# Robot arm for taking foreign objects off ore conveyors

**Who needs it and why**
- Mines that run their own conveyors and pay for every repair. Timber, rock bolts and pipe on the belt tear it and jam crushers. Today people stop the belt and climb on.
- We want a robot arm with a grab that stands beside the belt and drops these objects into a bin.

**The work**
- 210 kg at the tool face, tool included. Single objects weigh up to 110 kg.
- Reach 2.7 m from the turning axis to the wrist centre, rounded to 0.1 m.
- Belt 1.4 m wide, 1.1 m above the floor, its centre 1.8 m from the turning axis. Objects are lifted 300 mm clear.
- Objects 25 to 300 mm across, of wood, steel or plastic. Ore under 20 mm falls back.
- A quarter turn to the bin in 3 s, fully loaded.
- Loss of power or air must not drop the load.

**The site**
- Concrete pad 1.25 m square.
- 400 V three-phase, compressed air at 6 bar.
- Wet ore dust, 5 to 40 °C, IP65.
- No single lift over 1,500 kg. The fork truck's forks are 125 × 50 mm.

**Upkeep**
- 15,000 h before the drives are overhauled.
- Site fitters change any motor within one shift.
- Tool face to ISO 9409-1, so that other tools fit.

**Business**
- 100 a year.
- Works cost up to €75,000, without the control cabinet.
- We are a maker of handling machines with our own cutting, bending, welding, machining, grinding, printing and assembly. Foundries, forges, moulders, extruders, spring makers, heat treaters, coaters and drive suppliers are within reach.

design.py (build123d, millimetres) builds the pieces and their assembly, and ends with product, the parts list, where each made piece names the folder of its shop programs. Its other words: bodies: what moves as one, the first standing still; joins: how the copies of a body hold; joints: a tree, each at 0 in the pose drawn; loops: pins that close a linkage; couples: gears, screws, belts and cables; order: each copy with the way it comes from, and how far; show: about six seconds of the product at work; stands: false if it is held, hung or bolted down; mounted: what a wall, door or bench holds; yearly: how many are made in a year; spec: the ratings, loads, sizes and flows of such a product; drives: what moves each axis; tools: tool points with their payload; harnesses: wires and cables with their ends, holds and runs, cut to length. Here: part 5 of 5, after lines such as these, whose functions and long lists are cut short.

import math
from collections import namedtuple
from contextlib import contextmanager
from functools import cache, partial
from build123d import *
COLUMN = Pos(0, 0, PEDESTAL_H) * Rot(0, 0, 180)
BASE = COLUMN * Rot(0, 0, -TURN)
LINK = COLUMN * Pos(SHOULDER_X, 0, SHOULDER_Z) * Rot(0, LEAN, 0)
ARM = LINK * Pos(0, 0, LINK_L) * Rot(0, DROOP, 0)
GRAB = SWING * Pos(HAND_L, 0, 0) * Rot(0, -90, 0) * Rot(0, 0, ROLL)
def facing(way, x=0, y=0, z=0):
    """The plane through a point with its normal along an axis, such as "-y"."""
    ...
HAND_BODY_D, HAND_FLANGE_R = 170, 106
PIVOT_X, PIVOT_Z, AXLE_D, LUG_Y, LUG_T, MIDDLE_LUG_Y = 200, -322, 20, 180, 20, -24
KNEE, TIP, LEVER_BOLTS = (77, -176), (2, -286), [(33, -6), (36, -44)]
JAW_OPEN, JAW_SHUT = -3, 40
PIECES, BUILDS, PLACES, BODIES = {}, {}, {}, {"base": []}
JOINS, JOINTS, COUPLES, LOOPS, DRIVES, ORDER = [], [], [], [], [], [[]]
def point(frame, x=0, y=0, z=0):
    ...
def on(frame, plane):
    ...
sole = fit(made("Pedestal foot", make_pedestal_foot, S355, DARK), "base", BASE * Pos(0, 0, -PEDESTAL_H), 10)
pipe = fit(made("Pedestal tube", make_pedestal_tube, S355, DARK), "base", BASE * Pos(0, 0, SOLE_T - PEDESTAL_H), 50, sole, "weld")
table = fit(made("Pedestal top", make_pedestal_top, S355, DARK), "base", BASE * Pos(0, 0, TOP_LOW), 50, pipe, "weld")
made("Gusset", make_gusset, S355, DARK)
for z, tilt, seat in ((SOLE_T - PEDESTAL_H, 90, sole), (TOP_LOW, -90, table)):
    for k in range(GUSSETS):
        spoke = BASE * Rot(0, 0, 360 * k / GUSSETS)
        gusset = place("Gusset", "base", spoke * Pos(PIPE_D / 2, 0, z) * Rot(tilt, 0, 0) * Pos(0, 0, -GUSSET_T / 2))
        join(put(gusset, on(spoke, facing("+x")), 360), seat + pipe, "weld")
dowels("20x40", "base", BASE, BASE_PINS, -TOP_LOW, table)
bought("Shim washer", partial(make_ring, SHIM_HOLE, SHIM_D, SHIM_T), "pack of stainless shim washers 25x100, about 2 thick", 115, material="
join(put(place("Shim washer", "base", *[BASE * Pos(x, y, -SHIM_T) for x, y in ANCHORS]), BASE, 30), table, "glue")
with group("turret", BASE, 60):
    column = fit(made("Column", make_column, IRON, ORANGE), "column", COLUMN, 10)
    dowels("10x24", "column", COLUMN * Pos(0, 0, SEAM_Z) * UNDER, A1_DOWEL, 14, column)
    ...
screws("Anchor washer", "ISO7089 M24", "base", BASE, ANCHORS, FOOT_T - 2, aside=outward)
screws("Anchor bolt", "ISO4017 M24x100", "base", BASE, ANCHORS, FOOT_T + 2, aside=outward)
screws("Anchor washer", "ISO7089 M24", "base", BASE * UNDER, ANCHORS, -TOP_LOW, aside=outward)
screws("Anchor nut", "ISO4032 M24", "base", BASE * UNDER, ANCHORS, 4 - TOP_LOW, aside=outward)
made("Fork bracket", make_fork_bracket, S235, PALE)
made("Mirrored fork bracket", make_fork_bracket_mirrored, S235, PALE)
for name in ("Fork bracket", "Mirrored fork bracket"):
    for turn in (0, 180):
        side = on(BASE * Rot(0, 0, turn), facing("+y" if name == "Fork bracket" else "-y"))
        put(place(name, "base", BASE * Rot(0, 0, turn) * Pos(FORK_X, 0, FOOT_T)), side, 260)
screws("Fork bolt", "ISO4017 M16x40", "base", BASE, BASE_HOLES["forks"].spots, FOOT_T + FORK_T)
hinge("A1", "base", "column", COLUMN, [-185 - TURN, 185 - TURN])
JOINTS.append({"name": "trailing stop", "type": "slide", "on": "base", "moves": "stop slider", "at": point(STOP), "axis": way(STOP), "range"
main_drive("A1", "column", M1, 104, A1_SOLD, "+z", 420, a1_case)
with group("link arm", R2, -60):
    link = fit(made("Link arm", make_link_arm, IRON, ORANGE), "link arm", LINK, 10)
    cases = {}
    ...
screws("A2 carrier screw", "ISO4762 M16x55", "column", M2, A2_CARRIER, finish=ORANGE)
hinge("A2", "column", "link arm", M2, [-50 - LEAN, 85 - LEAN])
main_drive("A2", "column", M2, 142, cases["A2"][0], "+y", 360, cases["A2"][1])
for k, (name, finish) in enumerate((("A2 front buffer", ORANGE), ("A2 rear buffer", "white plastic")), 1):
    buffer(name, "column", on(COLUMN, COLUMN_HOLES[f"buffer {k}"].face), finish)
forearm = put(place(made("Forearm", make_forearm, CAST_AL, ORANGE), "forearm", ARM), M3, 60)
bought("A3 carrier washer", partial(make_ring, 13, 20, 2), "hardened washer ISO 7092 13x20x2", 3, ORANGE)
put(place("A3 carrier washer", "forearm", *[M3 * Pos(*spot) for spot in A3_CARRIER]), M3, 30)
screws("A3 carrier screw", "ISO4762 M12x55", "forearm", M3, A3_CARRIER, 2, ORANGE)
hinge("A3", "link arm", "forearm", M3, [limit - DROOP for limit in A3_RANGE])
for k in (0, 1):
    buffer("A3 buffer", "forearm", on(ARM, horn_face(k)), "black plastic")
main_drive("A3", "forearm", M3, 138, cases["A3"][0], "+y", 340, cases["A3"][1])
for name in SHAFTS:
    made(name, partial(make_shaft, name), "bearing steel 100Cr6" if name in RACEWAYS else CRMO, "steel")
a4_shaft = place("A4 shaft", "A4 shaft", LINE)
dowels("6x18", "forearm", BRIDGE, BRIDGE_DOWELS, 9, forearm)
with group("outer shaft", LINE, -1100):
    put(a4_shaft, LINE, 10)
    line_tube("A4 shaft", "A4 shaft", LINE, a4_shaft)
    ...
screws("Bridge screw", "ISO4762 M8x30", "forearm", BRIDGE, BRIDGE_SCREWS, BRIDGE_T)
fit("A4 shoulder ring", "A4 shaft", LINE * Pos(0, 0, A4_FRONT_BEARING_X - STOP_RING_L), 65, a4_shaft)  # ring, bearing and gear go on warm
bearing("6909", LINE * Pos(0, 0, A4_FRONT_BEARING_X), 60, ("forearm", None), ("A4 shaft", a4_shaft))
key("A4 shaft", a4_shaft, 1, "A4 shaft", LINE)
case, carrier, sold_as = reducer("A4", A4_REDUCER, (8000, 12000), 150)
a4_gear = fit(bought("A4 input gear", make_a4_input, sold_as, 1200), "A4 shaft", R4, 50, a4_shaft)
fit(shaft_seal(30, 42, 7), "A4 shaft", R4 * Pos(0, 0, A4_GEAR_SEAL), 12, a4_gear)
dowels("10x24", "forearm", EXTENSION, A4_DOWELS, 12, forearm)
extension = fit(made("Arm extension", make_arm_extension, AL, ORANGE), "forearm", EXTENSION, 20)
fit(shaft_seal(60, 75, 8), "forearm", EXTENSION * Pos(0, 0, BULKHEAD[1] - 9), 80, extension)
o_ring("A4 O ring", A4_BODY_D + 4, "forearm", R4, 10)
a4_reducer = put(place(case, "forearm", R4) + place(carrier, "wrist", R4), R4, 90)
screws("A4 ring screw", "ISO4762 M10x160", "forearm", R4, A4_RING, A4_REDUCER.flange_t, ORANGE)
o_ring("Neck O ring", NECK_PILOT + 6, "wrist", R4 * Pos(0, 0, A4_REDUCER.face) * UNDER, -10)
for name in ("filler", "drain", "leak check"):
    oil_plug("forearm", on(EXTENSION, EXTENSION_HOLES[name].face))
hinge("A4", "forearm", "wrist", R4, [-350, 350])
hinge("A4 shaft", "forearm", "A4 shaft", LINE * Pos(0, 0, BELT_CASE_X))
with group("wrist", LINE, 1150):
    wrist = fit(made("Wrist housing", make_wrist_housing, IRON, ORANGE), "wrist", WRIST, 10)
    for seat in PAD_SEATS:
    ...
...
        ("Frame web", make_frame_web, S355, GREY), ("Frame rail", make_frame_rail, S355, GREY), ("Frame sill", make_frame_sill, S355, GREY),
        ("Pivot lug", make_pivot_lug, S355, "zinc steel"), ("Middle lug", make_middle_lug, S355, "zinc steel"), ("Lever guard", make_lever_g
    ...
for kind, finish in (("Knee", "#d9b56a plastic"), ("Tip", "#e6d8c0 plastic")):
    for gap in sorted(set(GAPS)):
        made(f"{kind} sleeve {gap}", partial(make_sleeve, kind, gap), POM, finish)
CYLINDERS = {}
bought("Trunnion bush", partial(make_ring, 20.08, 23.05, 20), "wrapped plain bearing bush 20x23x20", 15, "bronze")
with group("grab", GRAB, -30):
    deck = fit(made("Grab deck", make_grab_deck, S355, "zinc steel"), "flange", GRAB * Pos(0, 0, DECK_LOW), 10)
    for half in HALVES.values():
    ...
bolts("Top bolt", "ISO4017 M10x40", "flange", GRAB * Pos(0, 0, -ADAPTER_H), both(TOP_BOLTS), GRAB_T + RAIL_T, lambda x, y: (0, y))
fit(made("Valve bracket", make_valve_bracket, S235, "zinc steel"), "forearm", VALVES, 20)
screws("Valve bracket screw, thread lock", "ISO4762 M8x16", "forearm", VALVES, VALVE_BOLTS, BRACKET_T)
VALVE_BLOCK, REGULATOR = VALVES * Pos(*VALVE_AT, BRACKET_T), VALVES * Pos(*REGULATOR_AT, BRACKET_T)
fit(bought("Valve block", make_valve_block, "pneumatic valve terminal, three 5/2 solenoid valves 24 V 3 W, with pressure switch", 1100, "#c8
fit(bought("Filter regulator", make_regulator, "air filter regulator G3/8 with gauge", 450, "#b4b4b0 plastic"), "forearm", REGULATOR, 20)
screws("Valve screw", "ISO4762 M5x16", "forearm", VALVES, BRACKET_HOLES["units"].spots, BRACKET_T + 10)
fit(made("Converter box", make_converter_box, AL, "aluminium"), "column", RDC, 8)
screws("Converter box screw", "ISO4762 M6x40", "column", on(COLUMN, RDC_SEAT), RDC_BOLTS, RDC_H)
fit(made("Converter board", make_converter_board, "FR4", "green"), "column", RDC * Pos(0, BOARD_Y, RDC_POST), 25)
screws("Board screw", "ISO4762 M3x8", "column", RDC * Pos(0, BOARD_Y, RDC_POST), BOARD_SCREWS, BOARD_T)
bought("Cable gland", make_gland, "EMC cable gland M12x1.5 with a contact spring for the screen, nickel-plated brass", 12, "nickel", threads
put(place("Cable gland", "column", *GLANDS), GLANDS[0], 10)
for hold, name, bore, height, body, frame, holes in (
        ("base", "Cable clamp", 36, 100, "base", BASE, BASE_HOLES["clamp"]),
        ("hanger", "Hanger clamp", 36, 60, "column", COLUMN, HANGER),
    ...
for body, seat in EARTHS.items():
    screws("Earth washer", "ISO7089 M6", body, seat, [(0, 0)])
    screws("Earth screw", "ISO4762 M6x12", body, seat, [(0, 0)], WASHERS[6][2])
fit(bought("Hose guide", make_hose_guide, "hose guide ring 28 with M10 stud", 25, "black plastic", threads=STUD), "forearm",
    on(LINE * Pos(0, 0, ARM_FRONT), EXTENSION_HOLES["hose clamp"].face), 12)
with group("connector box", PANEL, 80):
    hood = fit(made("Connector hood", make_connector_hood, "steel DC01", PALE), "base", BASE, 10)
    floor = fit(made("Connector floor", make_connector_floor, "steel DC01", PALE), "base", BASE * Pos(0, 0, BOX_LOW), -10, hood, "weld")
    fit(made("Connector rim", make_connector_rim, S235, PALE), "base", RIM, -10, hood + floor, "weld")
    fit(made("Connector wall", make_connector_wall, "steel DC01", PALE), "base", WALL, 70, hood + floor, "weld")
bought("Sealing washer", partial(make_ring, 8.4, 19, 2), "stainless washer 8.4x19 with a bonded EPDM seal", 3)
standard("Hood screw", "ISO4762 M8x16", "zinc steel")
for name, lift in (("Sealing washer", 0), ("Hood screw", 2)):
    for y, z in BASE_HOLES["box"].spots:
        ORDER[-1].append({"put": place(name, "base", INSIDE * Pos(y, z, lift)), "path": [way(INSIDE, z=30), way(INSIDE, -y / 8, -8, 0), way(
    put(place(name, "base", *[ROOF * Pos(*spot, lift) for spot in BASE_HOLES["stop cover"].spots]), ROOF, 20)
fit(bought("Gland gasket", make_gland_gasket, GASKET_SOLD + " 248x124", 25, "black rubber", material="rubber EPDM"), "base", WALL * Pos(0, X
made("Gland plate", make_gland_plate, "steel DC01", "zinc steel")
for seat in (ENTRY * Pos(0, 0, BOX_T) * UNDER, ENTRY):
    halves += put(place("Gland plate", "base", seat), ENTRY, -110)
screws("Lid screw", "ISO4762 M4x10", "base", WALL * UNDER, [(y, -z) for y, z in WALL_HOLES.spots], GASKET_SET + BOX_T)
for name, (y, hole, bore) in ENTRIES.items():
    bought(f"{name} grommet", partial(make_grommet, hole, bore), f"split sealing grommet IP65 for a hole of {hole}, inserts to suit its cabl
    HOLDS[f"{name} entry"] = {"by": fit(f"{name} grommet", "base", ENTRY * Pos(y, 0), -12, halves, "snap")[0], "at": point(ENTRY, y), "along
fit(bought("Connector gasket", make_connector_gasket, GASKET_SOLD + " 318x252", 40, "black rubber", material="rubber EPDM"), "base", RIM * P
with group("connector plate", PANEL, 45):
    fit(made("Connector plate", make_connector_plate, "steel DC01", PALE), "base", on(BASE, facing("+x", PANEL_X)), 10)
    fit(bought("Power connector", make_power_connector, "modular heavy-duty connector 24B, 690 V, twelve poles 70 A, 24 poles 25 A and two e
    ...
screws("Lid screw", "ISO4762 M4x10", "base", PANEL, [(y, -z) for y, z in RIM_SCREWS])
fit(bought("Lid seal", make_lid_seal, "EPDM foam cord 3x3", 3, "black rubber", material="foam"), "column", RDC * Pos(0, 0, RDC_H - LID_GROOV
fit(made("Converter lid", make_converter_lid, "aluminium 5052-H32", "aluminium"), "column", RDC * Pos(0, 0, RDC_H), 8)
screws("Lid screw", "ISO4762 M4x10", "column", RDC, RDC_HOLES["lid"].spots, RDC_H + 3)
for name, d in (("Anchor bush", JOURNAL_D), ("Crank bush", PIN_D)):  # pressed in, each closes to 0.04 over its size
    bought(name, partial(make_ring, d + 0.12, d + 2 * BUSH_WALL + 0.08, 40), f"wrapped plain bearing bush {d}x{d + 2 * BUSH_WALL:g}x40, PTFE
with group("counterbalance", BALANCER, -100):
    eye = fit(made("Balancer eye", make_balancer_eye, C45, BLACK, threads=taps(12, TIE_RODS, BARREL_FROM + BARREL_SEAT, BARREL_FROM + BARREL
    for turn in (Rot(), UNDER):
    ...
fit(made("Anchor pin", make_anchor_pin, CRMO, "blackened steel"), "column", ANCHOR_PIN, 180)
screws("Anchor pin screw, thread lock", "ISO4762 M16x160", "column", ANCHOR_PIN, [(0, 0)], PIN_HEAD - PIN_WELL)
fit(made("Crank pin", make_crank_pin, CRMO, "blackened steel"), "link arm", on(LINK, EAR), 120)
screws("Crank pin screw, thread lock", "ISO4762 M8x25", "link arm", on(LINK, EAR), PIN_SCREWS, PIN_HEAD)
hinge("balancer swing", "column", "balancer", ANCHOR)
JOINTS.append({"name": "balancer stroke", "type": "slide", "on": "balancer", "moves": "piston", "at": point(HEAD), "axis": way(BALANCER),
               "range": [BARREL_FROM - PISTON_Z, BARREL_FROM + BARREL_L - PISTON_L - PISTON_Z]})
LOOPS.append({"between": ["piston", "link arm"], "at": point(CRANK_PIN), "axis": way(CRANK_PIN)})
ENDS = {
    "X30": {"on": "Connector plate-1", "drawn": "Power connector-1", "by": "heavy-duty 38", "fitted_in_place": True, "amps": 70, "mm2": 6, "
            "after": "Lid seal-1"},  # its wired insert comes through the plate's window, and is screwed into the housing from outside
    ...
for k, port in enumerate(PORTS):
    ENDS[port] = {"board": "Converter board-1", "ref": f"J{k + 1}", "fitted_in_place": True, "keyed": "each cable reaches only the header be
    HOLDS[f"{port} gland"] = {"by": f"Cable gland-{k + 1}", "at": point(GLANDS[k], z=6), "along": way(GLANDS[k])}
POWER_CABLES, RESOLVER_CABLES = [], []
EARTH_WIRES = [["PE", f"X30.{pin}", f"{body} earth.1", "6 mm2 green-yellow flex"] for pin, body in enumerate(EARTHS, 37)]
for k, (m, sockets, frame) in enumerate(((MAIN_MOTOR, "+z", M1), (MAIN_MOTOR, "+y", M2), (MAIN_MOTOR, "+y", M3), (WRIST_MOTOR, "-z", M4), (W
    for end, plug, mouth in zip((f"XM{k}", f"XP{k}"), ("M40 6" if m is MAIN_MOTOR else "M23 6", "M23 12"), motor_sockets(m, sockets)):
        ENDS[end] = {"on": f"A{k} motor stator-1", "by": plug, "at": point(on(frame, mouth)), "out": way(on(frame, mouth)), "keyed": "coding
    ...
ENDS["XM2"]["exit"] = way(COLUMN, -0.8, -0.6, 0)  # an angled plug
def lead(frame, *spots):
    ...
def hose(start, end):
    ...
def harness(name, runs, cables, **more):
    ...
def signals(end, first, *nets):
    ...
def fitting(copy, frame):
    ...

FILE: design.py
for line, sign, port in (("open", 1, facing("+x", 28, 0, 33)), ("shut", -1, facing("+z", -208, 0, 47))):
    ENDS[f"valve {line}"] = fitting("Valve block-1", VALVE_BLOCK * Pos(-15, 24 * sign, 66))
    ENDS[f"swivel {line}"] = fitting("Air swivel ring-1", on(SWIVEL * Rot(0, 0, 14 * sign), facing("-x", -HAND_FLANGE_R - 1, 0, -22)))
    for k, (side, half) in enumerate(HALVES.items(), 1):
        ENDS[f"{side} {line} out"] = fitting("Air swivel hub-1", on(half * Rot(0, 0, 20 if sign > 0 else 175), facing("+x", 97, 0, -56)))
        ENDS[f"{side} {line}"] = fitting(f"Air cylinder-{k}", on(CYLINDERS[side], port))

ROUND_THE_ARM = [(500, -140, 230), (550, -20, 262), (550, 70, 232), (530, 130, 136), (536, 140, 23), (615, 140, -95), (721, 110, -175), (790, 30, -150), (780, -90, -10),
                 (690, -135, 140), (620, -50, 250), (500, 70, 255), (380, 160, 230)]
HARNESSES = [
    harness("Cable set", [
        {"via": ["X30", 86, "Power entry", 125, "base"], "cover": "ties"},
        ["base", 235, "base earth"],
        ["link", 135, "link arm earth"],
        ["X31", 175, "Data entry", 165, "base"],
        ["air", 150, "Air entry", 145, "base"],
        # The cables lie loose in a wide braid, hang in a loop in the pedestal, and are clamped untwisted with A1 in the middle of its range.
        # 185 degrees on the 1,400 that rise along the axis are 132 a metre; the thickest cable bears about 170
        {"via": ["base", 2500, *lead(BASE, (-135, 0, 10), (-150, 0, -200), (-150, 0, -700), (-50, 0, -800), (50, 0, -700), (0, 0, 0), (0, 0, 420)),
                 "hanger", 560, *lead(COLUMN, (0, 15, 815), (65, 10, 880), (120, -45, 835), (60, -85, 800)), "riser"], "cover": "grey braid"},
        ["riser", 335, *lead(COLUMN, (-130, -75, 800), (-215, -20, 790)), "XM1"],
        ["riser", 830, *lead(COLUMN, (-140, -40, 790), (-90, 70, 750), (10, 95, 620), (110, 105, 575)), "XM2"],
        ["riser", 285, *lead(COLUMN, (-125, -125, 745), (-105, -150, 680)), "data gland", 46, "data"],
        {"via": ["riser", 390, *lead(COLUMN, (-220, -40, 775)), "tail"], "cover": "ties"},
        *[[f"R{k}", 46, f"R{k} gland", length, "fan"] for k, length in ((3, 200), (4, 185), (5, 170), (6, 160))],
        {"via": ["fan", 235, "tail"], "cover": "ties"},
        {"via": ["tail", 760, *lead(COLUMN, (-520, 50, 730), (-630, 60, 650), (-650, 40, 560), (-540, -40, 470)), "low"], "cover": "white ties"},
        {"via": ["low", 570, *lead(COLUMN, (-280, -130, 425), (-130, -270, 372)), "side"], "cover": "conduit 40"},
        {"via": ["side", 900, *lead(COLUMN, (230, -270, 385), (370, -330, 490), (385, -400, 680)), "link"], "cover": "conduit 40"},
        {"via": ["link", 503, "link top"], "cover": "conduit 40"},
        {"via": ["link top", 1130, *lead(LINK, (40, -450, 1010), (190, -510, 1000), (260, -410, 850)), *lead(ARM, (440, -220, -60)), "arm"], "cover": "conduit 40"},
        {"via": ["arm", 390, *lead(ARM, (460, -150, 250), (390, -40, 290)), "top"], "cover": "ties"},
        ["top", 960, *lead(ARM, (150, 50, 280), (120, 150, 150), (130, 160, -60), (30, 120, -180)), "XM3"],
        ["top", 980, *lead(ARM, (155, 60, 280), (135, 165, 150), (145, 175, -60), (30, 150, -175)), "XP3"],
        ["arm", 1830, *lead(ARM, *ROUND_THE_ARM), "valves"],
        ["arm", 1830, *lead(ARM * Pos(18, 0, 0), *ROUND_THE_ARM), "pressure"],
        ["top", 980, *lead(ARM, (160, 60, 275), (165, 175, 100), (250, 175, -50), (400, 185, -50), (490, 180, 25)), "regulator"],
        {"via": ["top", 455, *lead(ARM, (120, 45, 285), (0, 115, 205)), "rear"], "cover": "ties"},
        *[["rear", length, end] for end, length in (("XM4", 320), ("XP4", 290), ("XM5", 235), ("XP5", 250), ("XM6", 295), ("XP6", 285))],
    ], POWER_CABLES + RESOLVER_CABLES[2:] + [
        {"kind": "grey 4x0.5 twisted-pair screened robot cable", "d": 6.2, "from": "X31", "to": "data",
         "cores": [["+24V", "1", "1", "red", 0.5], ["GND", "2", "2", "blue", 0.5], ["BUS_A", "3", "3", "white", 0.05], ["BUS_B", "4", "4", "brown", 0.05]]},
        signals("valves", 5, "OPEN", "VALVE_0V", "SHUT"),
        signals("pressure", 8, "SENSOR_24V", "SENSOR_0V", "PRESSURE"),
        hose("air", "regulator"),
    ], wires=EARTH_WIRES, after="Hose guide-1"),
    harness("Regulator hose", [["regulator out", 45, "valves in"]], [hose("regulator out", "valves in")]),
    harness("A1 resolver", [["R1", 46, "R1 gland", 590, *lead(COLUMN, (-125, -140, 790), (-175, -40, 860), (-230, 45, 790)), "XP1"]], RESOLVER_CABLES[:1], after="Hose guide-1"),
    harness("A2 resolver", [["R2", 46, "R2 gland", 955, *lead(COLUMN, (-10, -135, 790), (10, -20, 840), (30, 75, 680), (110, 95, 560), (190, 205, 530)), "XP2"]],
            RESOLVER_CABLES[1:2], after="Hose guide-1"),
]
# The wrist hoses slide through their guide: what A4 winds up comes from the loops beside the forearm.
for line, length, loop, shift in (("open", 2050, [(400, 230, -50), (580, 170, -160), (740, 150, -190), (790, 150, -60)], -6), ("shut", 2050, [(400, 240, 20), (600, 170, -110), (720, 150, -100)], 6)):
    over = lead(ARM * Pos(-shift * 0.7, 0, shift * 0.7), (755, 142, 75), (785, 140, 115), (850, 105, 200), (970, 0, 235), (1100, -170, 170), (1270, -270, 20))
    HARNESSES.append(harness(f"Wrist hose, {line}", [[f"valve {line}", length, *lead(ARM, *loop), *over, f"swivel {line}"]], [hose(f"valve {line}", f"swivel {line}")]))
for side, half in HALVES.items():
    for line, length, spots in (("open", 320, [(175, 62, -70), (165, 88, -118)]), ("shut", 205, [(-190, 45, -45)])):
        ends = f"{side} {line} out", f"{side} {line}"
        HARNESSES.append(harness(f"Jaw hose, {side} {line}", [[ends[0], length, *lead(half, *spots), ends[1]]], [hose(*ends)]))


def copies(name):
    shape = BUILDS[name]()
    return [spot * shape for spot in PLACES[name]]


if __name__ == "__main__":
    assembly = Compound(children=[
        *copies("Pedestal foot"),  # Pedestal foot
        *copies("Pedestal tube"),  # Pedestal tube
        *copies("Pedestal top"),  # Pedestal top
        *copies("Gusset"),  # Gusset
        *copies("Dowel 20x40"),  # Dowel 20x40
        *copies("Shim washer"),  # Shim washer
        *copies("Column"),  # Column
        *copies("Dowel 10x24"),  # Dowel 10x24
        *copies("A1 reducer case"),  # A1 reducer case
        *copies("A1 reducer carrier"),  # A1 reducer carrier
        *copies("Shaft seal"),  # Shaft seal
        *copies("Cable tube"),  # Cable tube
        *copies("Tube O ring"),  # Tube O ring
        *copies("Cable tube screw"),  # Cable tube screw
        *copies("Shaft seal 110x130"),  # Shaft seal 110x130
        *copies("Small oil plug, thread sealant"),  # Small oil plug, thread sealant
        *copies("Stop dog"),  # Stop dog
        *copies("Stop dog screw"),  # Stop dog screw
        *copies("A1 ring screw"),  # A1 ring screw
        *copies("Base"),  # Base
        *copies("Stop slider"),  # Stop slider
        *copies("A1 buffer"),  # A1 buffer
        *copies("Stop rod"),  # Stop rod
        *copies("A1 carrier screw"),  # A1 carrier screw
        *copies("Anchor washer"),  # Anchor washer
        *copies("Anchor bolt"),  # Anchor bolt
        *copies("Anchor nut"),  # Anchor nut
        *copies("Fork bracket"),  # Fork bracket
        *copies("Mirrored fork bracket"),  # Mirrored fork bracket
        *copies("Fork bolt"),  # Fork bolt
        *copies("A1 motor stator"),  # A1 motor stator
        *copies("Main motor rotor"),  # Main motor rotor
        *copies("Main motor brake"),  # Main motor brake
        *copies("Main motor resolver"),  # Main motor resolver
        *copies("Motor O ring"),  # Motor O ring
        *copies("A1 input gear"),  # A1 input gear
        *copies("Input gear washer"),  # Input gear washer
        *copies("Input gear screw, thread lock"),  # Input gear screw, thread lock
        *copies("Main motor screw"),  # Main motor screw
        *copies("Link arm"),  # Link arm
        *copies("A2 reducer case"),  # A2 reducer case
        *copies("A2 reducer carrier"),  # A2 reducer carrier
        *copies("A2 O ring"),  # A2 O ring
        *copies("A3 reducer case"),  # A3 reducer case
        *copies("A3 reducer carrier"),  # A3 reducer carrier
        *copies("A3 O ring"),  # A3 O ring
        *copies("Oil plug, thread sealant"),  # Oil plug, thread sealant
        *copies("Stop cam"),  # Stop cam
        *copies("Stop cam screw"),  # Stop cam screw
        *copies("A2 ring screw"),  # A2 ring screw
        *copies("A3 ring screw"),  # A3 ring screw
        *copies("A2 carrier screw"),  # A2 carrier screw
        *copies("A2 motor stator"),  # A2 motor stator
        *copies("A2 motor rotor"),  # A2 motor rotor
        *copies("A2 motor brake"),  # A2 motor brake
        *copies("A2 motor resolver"),  # A2 motor resolver
        *copies("A2 input gear"),  # A2 input gear
        *copies("A2 front buffer"),  # A2 front buffer
        *copies("A2 rear buffer"),  # A2 rear buffer
        *copies("Forearm"),  # Forearm
        *copies("A3 carrier washer"),  # A3 carrier washer
        *copies("A3 carrier screw"),  # A3 carrier screw
        *copies("A3 buffer"),  # A3 buffer
        *copies("A3 motor stator"),  # A3 motor stator
        *copies("A3 input gear"),  # A3 input gear
        *copies("A4 shaft"),  # A4 shaft
        *copies("A5 shaft"),  # A5 shaft
        *copies("A6 shaft"),  # A6 shaft
        *copies("Cross tube"),  # Cross tube
        *copies("Cross shaft"),  # Cross shaft
        *copies("Pinion shaft"),  # Pinion shaft
        *copies("Dowel 6x18"),  # Dowel 6x18
        *copies("Steady bearing 6706"),  # Steady bearing 6706
        *copies("Lip ring 30"),  # Lip ring 30
        *copies("Needle bearing HK3012"),  # Needle bearing HK3012
        *copies("A4 shoulder ring"),  # A4 shoulder ring
        *copies("Bearing 6909 outer ring"),  # Bearing 6909 outer ring
        *copies("Bearing 6909 inner ring"),  # Bearing 6909 inner ring
        *copies("Bearing bridge"),  # Bearing bridge
        *copies("Circlip 68"),  # Circlip 68
        *copies("Key 6x4x18"),  # Key 6x4x18
        *copies("A4 shaft pulley"),  # A4 shaft pulley
        *copies("Bridge screw"),  # Bridge screw
        *copies("A4 reducer case"),  # A4 reducer case
        *copies("A4 reducer carrier"),  # A4 reducer carrier
        *copies("A4 input gear"),  # A4 input gear
        *copies("Shaft seal 30x42"),  # Shaft seal 30x42
        *copies("Arm extension"),  # Arm extension
        *copies("Shaft seal 60x75"),  # Shaft seal 60x75
        *copies("A4 O ring"),  # A4 O ring
        *copies("A4 ring screw"),  # A4 ring screw
        *copies("Neck O ring"),  # Neck O ring
        *copies("Wrist housing"),  # Wrist housing
        *copies("A5 buffer"),  # A5 buffer
        *copies("Needle bearing HK1712"),  # Needle bearing HK1712
        *copies("Lip ring"),  # Lip ring
        *copies("Bearing 6206 outer ring"),  # Bearing 6206 outer ring
        *copies("Bearing 6206 inner ring"),  # Bearing 6206 inner ring
        *copies("Bearing 6906 outer ring"),  # Bearing 6906 outer ring
        *copies("Bearing 6906 inner ring"),  # Bearing 6906 inner ring
        *copies("Bearing spacer"),  # Bearing spacer
        *copies("Cross cartridge"),  # Cross cartridge
        *copies("Circlip 62"),  # Circlip 62
        *copies("Shaft seal 30x47"),  # Shaft seal 30x47
        *copies("Cartridge O ring"),  # Cartridge O ring
        *copies("Gear spacer"),  # Gear spacer
        *copies("Key 6x4x16"),  # Key 6x4x16
        *copies("A5 mitre wheel"),  # A5 mitre wheel
        *copies("Thrust bearing washer"),  # Thrust bearing washer
        *copies("Thrust bearing cage"),  # Thrust bearing cage
        *copies("Key 5x5x12"),  # Key 5x5x12
        *copies("A6 mitre wheel"),  # A6 mitre wheel
        *copies("Circlip 80"),  # Circlip 80
        *copies("Steady bearing 6703"),  # Steady bearing 6703
        *copies("A5 shoulder ring"),  # A5 shoulder ring
        *copies("Thrust sleeve"),  # Thrust sleeve
        *copies("Bearing keeper"),  # Bearing keeper
        *copies("A5 mitre pinion"),  # A5 mitre pinion
        *copies("A6 shaft pinion"),  # A6 shaft pinion
        *copies("Swing housing"),  # Swing housing
        *copies("A5 reducer case"),  # A5 reducer case
        *copies("A5 reducer carrier"),  # A5 reducer carrier
        *copies("A5 input gear"),  # A5 input gear
        *copies("Hand O ring"),  # Hand O ring
        *copies("Hand ring screw"),  # Hand ring screw
        *copies("Shaft seal 40x52"),  # Shaft seal 40x52
        *copies("Bearing cartridge"),  # Bearing cartridge
        *copies("Bearing 6003 outer ring"),  # Bearing 6003 outer ring
        *copies("Bearing 6003 inner ring"),  # Bearing 6003 inner ring
        *copies("Pinion shim"),  # Pinion shim
        *copies("A6 mitre pinion"),  # A6 mitre pinion
        *copies("A6 reducer case"),  # A6 reducer case
        *copies("A6 reducer carrier"),  # A6 reducer carrier
        *copies("A6 input gear"),  # A6 input gear
        *copies("Sealing cap"),  # Sealing cap
        *copies("Dome"),  # Dome
        *copies("Dome O ring"),  # Dome O ring
        *copies("Dome screw"),  # Dome screw
        *copies("A5 carrier screw"),  # A5 carrier screw
        *copies("Bearing 6207 outer ring"),  # Bearing 6207 outer ring
        *copies("Bearing 6207 inner ring"),  # Bearing 6207 inner ring
        *copies("Support washer"),  # Support washer
        *copies("A5 idler spacer"),  # A5 idler spacer
        *copies("Idler rim"),  # Idler rim
        *copies("Idler hub"),  # Idler hub
        *copies("A5 idler screw, thread lock"),  # A5 idler screw, thread lock
        *copies("A5 wrist pulley"),  # A5 wrist pulley
        *copies("A5 wrist belt"),  # A5 wrist belt
        *copies("A6 idler spacer"),  # A6 idler spacer
        *copies("A6 idler screw, thread lock"),  # A6 idler screw, thread lock
        *copies("A6 wrist pulley"),  # A6 wrist pulley
        *copies("Dry thrust washer"),  # Dry thrust washer
        *copies("Thrust runner"),  # Thrust runner
        *copies("A6 wrist belt"),  # A6 wrist belt
        *copies("Belt cover"),  # Belt cover
        *copies("Belt cover screw"),  # Belt cover screw
        *copies("A4 carrier screw"),  # A4 carrier screw
        *copies("Tool flange"),  # Tool flange
        *copies("Tool flange screw"),  # Tool flange screw
        *copies("Motor belt"),  # Motor belt
        *copies("A5 shaft pulley"),  # A5 shaft pulley
        *copies("Shaft coupling"),  # Shaft coupling
        *copies("Motor plate"),  # Motor plate
        *copies("Motor plate screw, thread lock"),  # Motor plate screw, thread lock
        *copies("Motor lantern"),  # Motor lantern
        *copies("Motor slide"),  # Motor slide
        *copies("Slide O ring"),  # Slide O ring
        *copies("Washer M8"),  # Washer M8
        *copies("Slide screw"),  # Slide screw
        *copies("A4 motor stator"),  # A4 motor stator
        *copies("Wrist motor rotor"),  # Wrist motor rotor
        *copies("Wrist motor brake"),  # Wrist motor brake
        *copies("Wrist motor resolver"),  # Wrist motor resolver
        *copies("A4 motor pulley"),  # A4 motor pulley
        *copies("Wrist motor screw"),  # Wrist motor screw
        *copies("A5 motor stator"),  # A5 motor stator
        *copies("A5 motor pulley"),  # A5 motor pulley
        *copies("A6 motor stator"),  # A6 motor stator
        *copies("A6 motor screw"),  # A6 motor screw
        *copies("Lantern plug"),  # Lantern plug
        *copies("Air swivel hub"),  # Air swivel hub
        *copies("Air swivel ring"),  # Air swivel ring
        *copies("Strap screw"),  # Strap screw
        *copies("Swivel screw"),  # Swivel screw
        *copies("Grab top"),  # Grab top
        *copies("Adapter screw"),  # Adapter screw
        *copies("Frame web"),  # Frame web
        *copies("Frame rail"),  # Frame rail
        *copies("Frame sill"),  # Frame sill
        *copies("Frame rib"),  # Frame rib
        *copies("Pivot lug"),  # Pivot lug
        *copies("Middle lug"),  # Middle lug
        *copies("Lever guard"),  # Lever guard
        *copies("Jaw tine"),  # Jaw tine
        *copies("Jaw drive tine"),  # Jaw drive tine
        *copies("Jaw lever"),  # Jaw lever
        *copies("Lug cap"),  # Lug cap
        *copies("Middle bush"),  # Middle bush
        *copies("Jaw axle"),  # Jaw axle
        *copies("Jaw tube"),  # Jaw tube
        *copies("Collar bush"),  # Collar bush
        *copies("Trunnion block"),  # Trunnion block
        *copies("Clevis"),  # Clevis
        *copies("Knee sleeve 25"),  # Knee sleeve 25
        *copies("Knee sleeve 48"),  # Knee sleeve 48
        *copies("Knee sleeve 61"),  # Knee sleeve 61
        *copies("Knee sleeve 102"),  # Knee sleeve 102
        *copies("Tip sleeve 25"),  # Tip sleeve 25
        *copies("Tip sleeve 48"),  # Tip sleeve 48
        *copies("Tip sleeve 61"),  # Tip sleeve 61
        *copies("Tip sleeve 102"),  # Tip sleeve 102
        *copies("Trunnion bush"),  # Trunnion bush
        *copies("Grab deck"),  # Grab deck
        *copies("Lever screw, thread lock"),  # Lever screw, thread lock
        *copies("Lever bolt, thread lock"),  # Lever bolt, thread lock
        *copies("Lug cap screw, thread lock"),  # Lug cap screw, thread lock
        *copies("Knee rod"),  # Knee rod
        *copies("Washer M12"),  # Washer M12
        *copies("Lock nut M12"),  # Lock nut M12
        *copies("Tip rod"),  # Tip rod
        *copies("Lock nut M8"),  # Lock nut M8
        *copies("Lug bolt"),  # Lug bolt
        *copies("Washer M16"),  # Washer M16
        *copies("Lock nut M16"),  # Lock nut M16
        *copies("Air cylinder"),  # Air cylinder
        *copies("Air ram"),  # Air ram
        *copies("Trunnion bolt"),  # Trunnion bolt
        *copies("Clevis pin"),  # Clevis pin
        *copies("Pin clip"),  # Pin clip
        *copies("Deck bolt"),  # Deck bolt
        *copies("Washer M10"),  # Washer M10
        *copies("Lock nut M10"),  # Lock nut M10
        *copies("Top bolt"),  # Top bolt
        *copies("Valve bracket"),  # Valve bracket
        *copies("Valve bracket screw, thread lock"),  # Valve bracket screw, thread lock
        *copies("Valve block"),  # Valve block
        *copies("Filter regulator"),  # Filter regulator
        *copies("Valve screw"),  # Valve screw
        *copies("Converter box"),  # Converter box
        *copies("Converter box screw"),  # Converter box screw
        *copies("Converter board"),  # Converter board
        *copies("Board screw"),  # Board screw
        *copies("Cable gland"),  # Cable gland
        *copies("Cable clamp"),  # Cable clamp
        *copies("Hanger clamp"),  # Hanger clamp
        *copies("Tall cable clamp"),  # Tall cable clamp
        *copies("Conduit clamp"),  # Conduit clamp
        *copies("Low cable clamp"),  # Low cable clamp
        *copies("Small cable clamp"),  # Small cable clamp
        *copies("Earth washer"),  # Earth washer
        *copies("Earth screw"),  # Earth screw
        *copies("Hose guide"),  # Hose guide
        *copies("Connector hood"),  # Connector hood
        *copies("Connector floor"),  # Connector floor
        *copies("Connector rim"),  # Connector rim
        *copies("Connector wall"),  # Connector wall
        *copies("Sealing washer"),  # Sealing washer
        *copies("Hood screw"),  # Hood screw
        *copies("Gland gasket"),  # Gland gasket
        *copies("Gland plate"),  # Gland plate
        *copies("Lid screw"),  # Lid screw
        *copies("Power grommet"),  # Power grommet
        *copies("Data grommet"),  # Data grommet
        *copies("Air grommet"),  # Air grommet
        *copies("Connector gasket"),  # Connector gasket
        *copies("Connector plate"),  # Connector plate
        *copies("Power connector"),  # Power connector
        *copies("Connector screw"),  # Connector screw
        *copies("Washer M4"),  # Washer M4
        *copies("Lock nut M4"),  # Lock nut M4
        *copies("Panel nut"),  # Panel nut
        *copies("Data socket"),  # Data socket
        *copies("Air inlet"),  # Air inlet
        *copies("Lid seal"),  # Lid seal
        *copies("Converter lid"),  # Converter lid
        *copies("Anchor bush"),  # Anchor bush
        *copies("Crank bush"),  # Crank bush
        *copies("Balancer eye"),  # Balancer eye
        *copies("Barrel seal"),  # Barrel seal
        *copies("Guide ring"),  # Guide ring
        *copies("Balancer barrel"),  # Balancer barrel
        *copies("Piston rod"),  # Piston rod
        *copies("Balancer head"),  # Balancer head
        *copies("Barrel O ring"),  # Barrel O ring
        *copies("Rod seal"),  # Rod seal
        *copies("Rod gland"),  # Rod gland
        *copies("Rod wiper"),  # Rod wiper
        *copies("Tie rod"),  # Tie rod
        *copies("Tie rod nut"),  # Tie rod nut
        *copies("Filling coupling"),  # Filling coupling
        *copies("Burst disc"),  # Burst disc
        *copies("Pressure gauge"),  # Pressure gauge
        *copies("Breather"),  # Breather
        *copies("Accumulator"),  # Accumulator
        *copies("Rod eye"),  # Rod eye
        *copies("Rod eye set screw, thread lock"),  # Rod eye set screw, thread lock
        *copies("Anchor pin"),  # Anchor pin
        *copies("Anchor pin screw, thread lock"),  # Anchor pin screw, thread lock
        *copies("Crank pin"),  # Crank pin
        *copies("Crank pin screw, thread lock"),  # Crank pin screw, thread lock
    ])

SHUT = {"front jaw": JAW_SHUT - 2, "rear jaw": JAW_SHUT - 2}
product = {
    "name": "Foreign object removal robot: six-axis arm with a tine grab",
    "yearly": 100,
    "pieces": PIECES,
    "bodies": BODIES,
    "joins": JOINS,
    "joints": JOINTS,
    "loops": LOOPS,
    "couples": COUPLES,
    "drives": DRIVES,
    # The arm is rated 210 kg at its flange: the grab's own 100 kg and 110 kg in its jaws.
    "tools": [{"on": "Grab deck-1", "at": point(GRAB, z=PIVOT_Z + KNEE[1]), "payload_kg": 110}],  # between the knees of the tines
    "harnesses": HARNESSES,
    "order": ORDER[0],
    "show": [
        {"move": {"A1": -20, "A2": 42, "A3": -12, "A5": -30, "A6": -20}, "seconds": 1.4},
        {"move": SHUT, "seconds": 0.7},
        {"move": {"A2": 5, "A3": -22, "A5": 17}, "seconds": 1},
        {"move": {"A1": 85, "A2": 25, "A3": -30, "A4": 25, "A5": 5, "A6": 70}, "seconds": 1.4},
        {"move": {"front jaw": 0, "rear jaw": 0}, "seconds": 0.7},
        {"move": {"A1": 0, "A2": 0, "A3": 0, "A4": 0, "A5": 0, "A6": 0}, "seconds": 1.3},
    ],
    "stands": False,
    "mounted": sole,  # by eight M24 floor anchors, which are left off
    # 1070 kg for the arm; grab (100 kg) and pedestal (450 kg) are estimates.
    # IP65 is that of motors, reducers, wrist, connector box and converter box, with flange sealant under belt cover and motor plate; only jacketed cables lie in base and column.
    "spec": {"grams": 1650000, "volts": 400, "ip": 65},
}
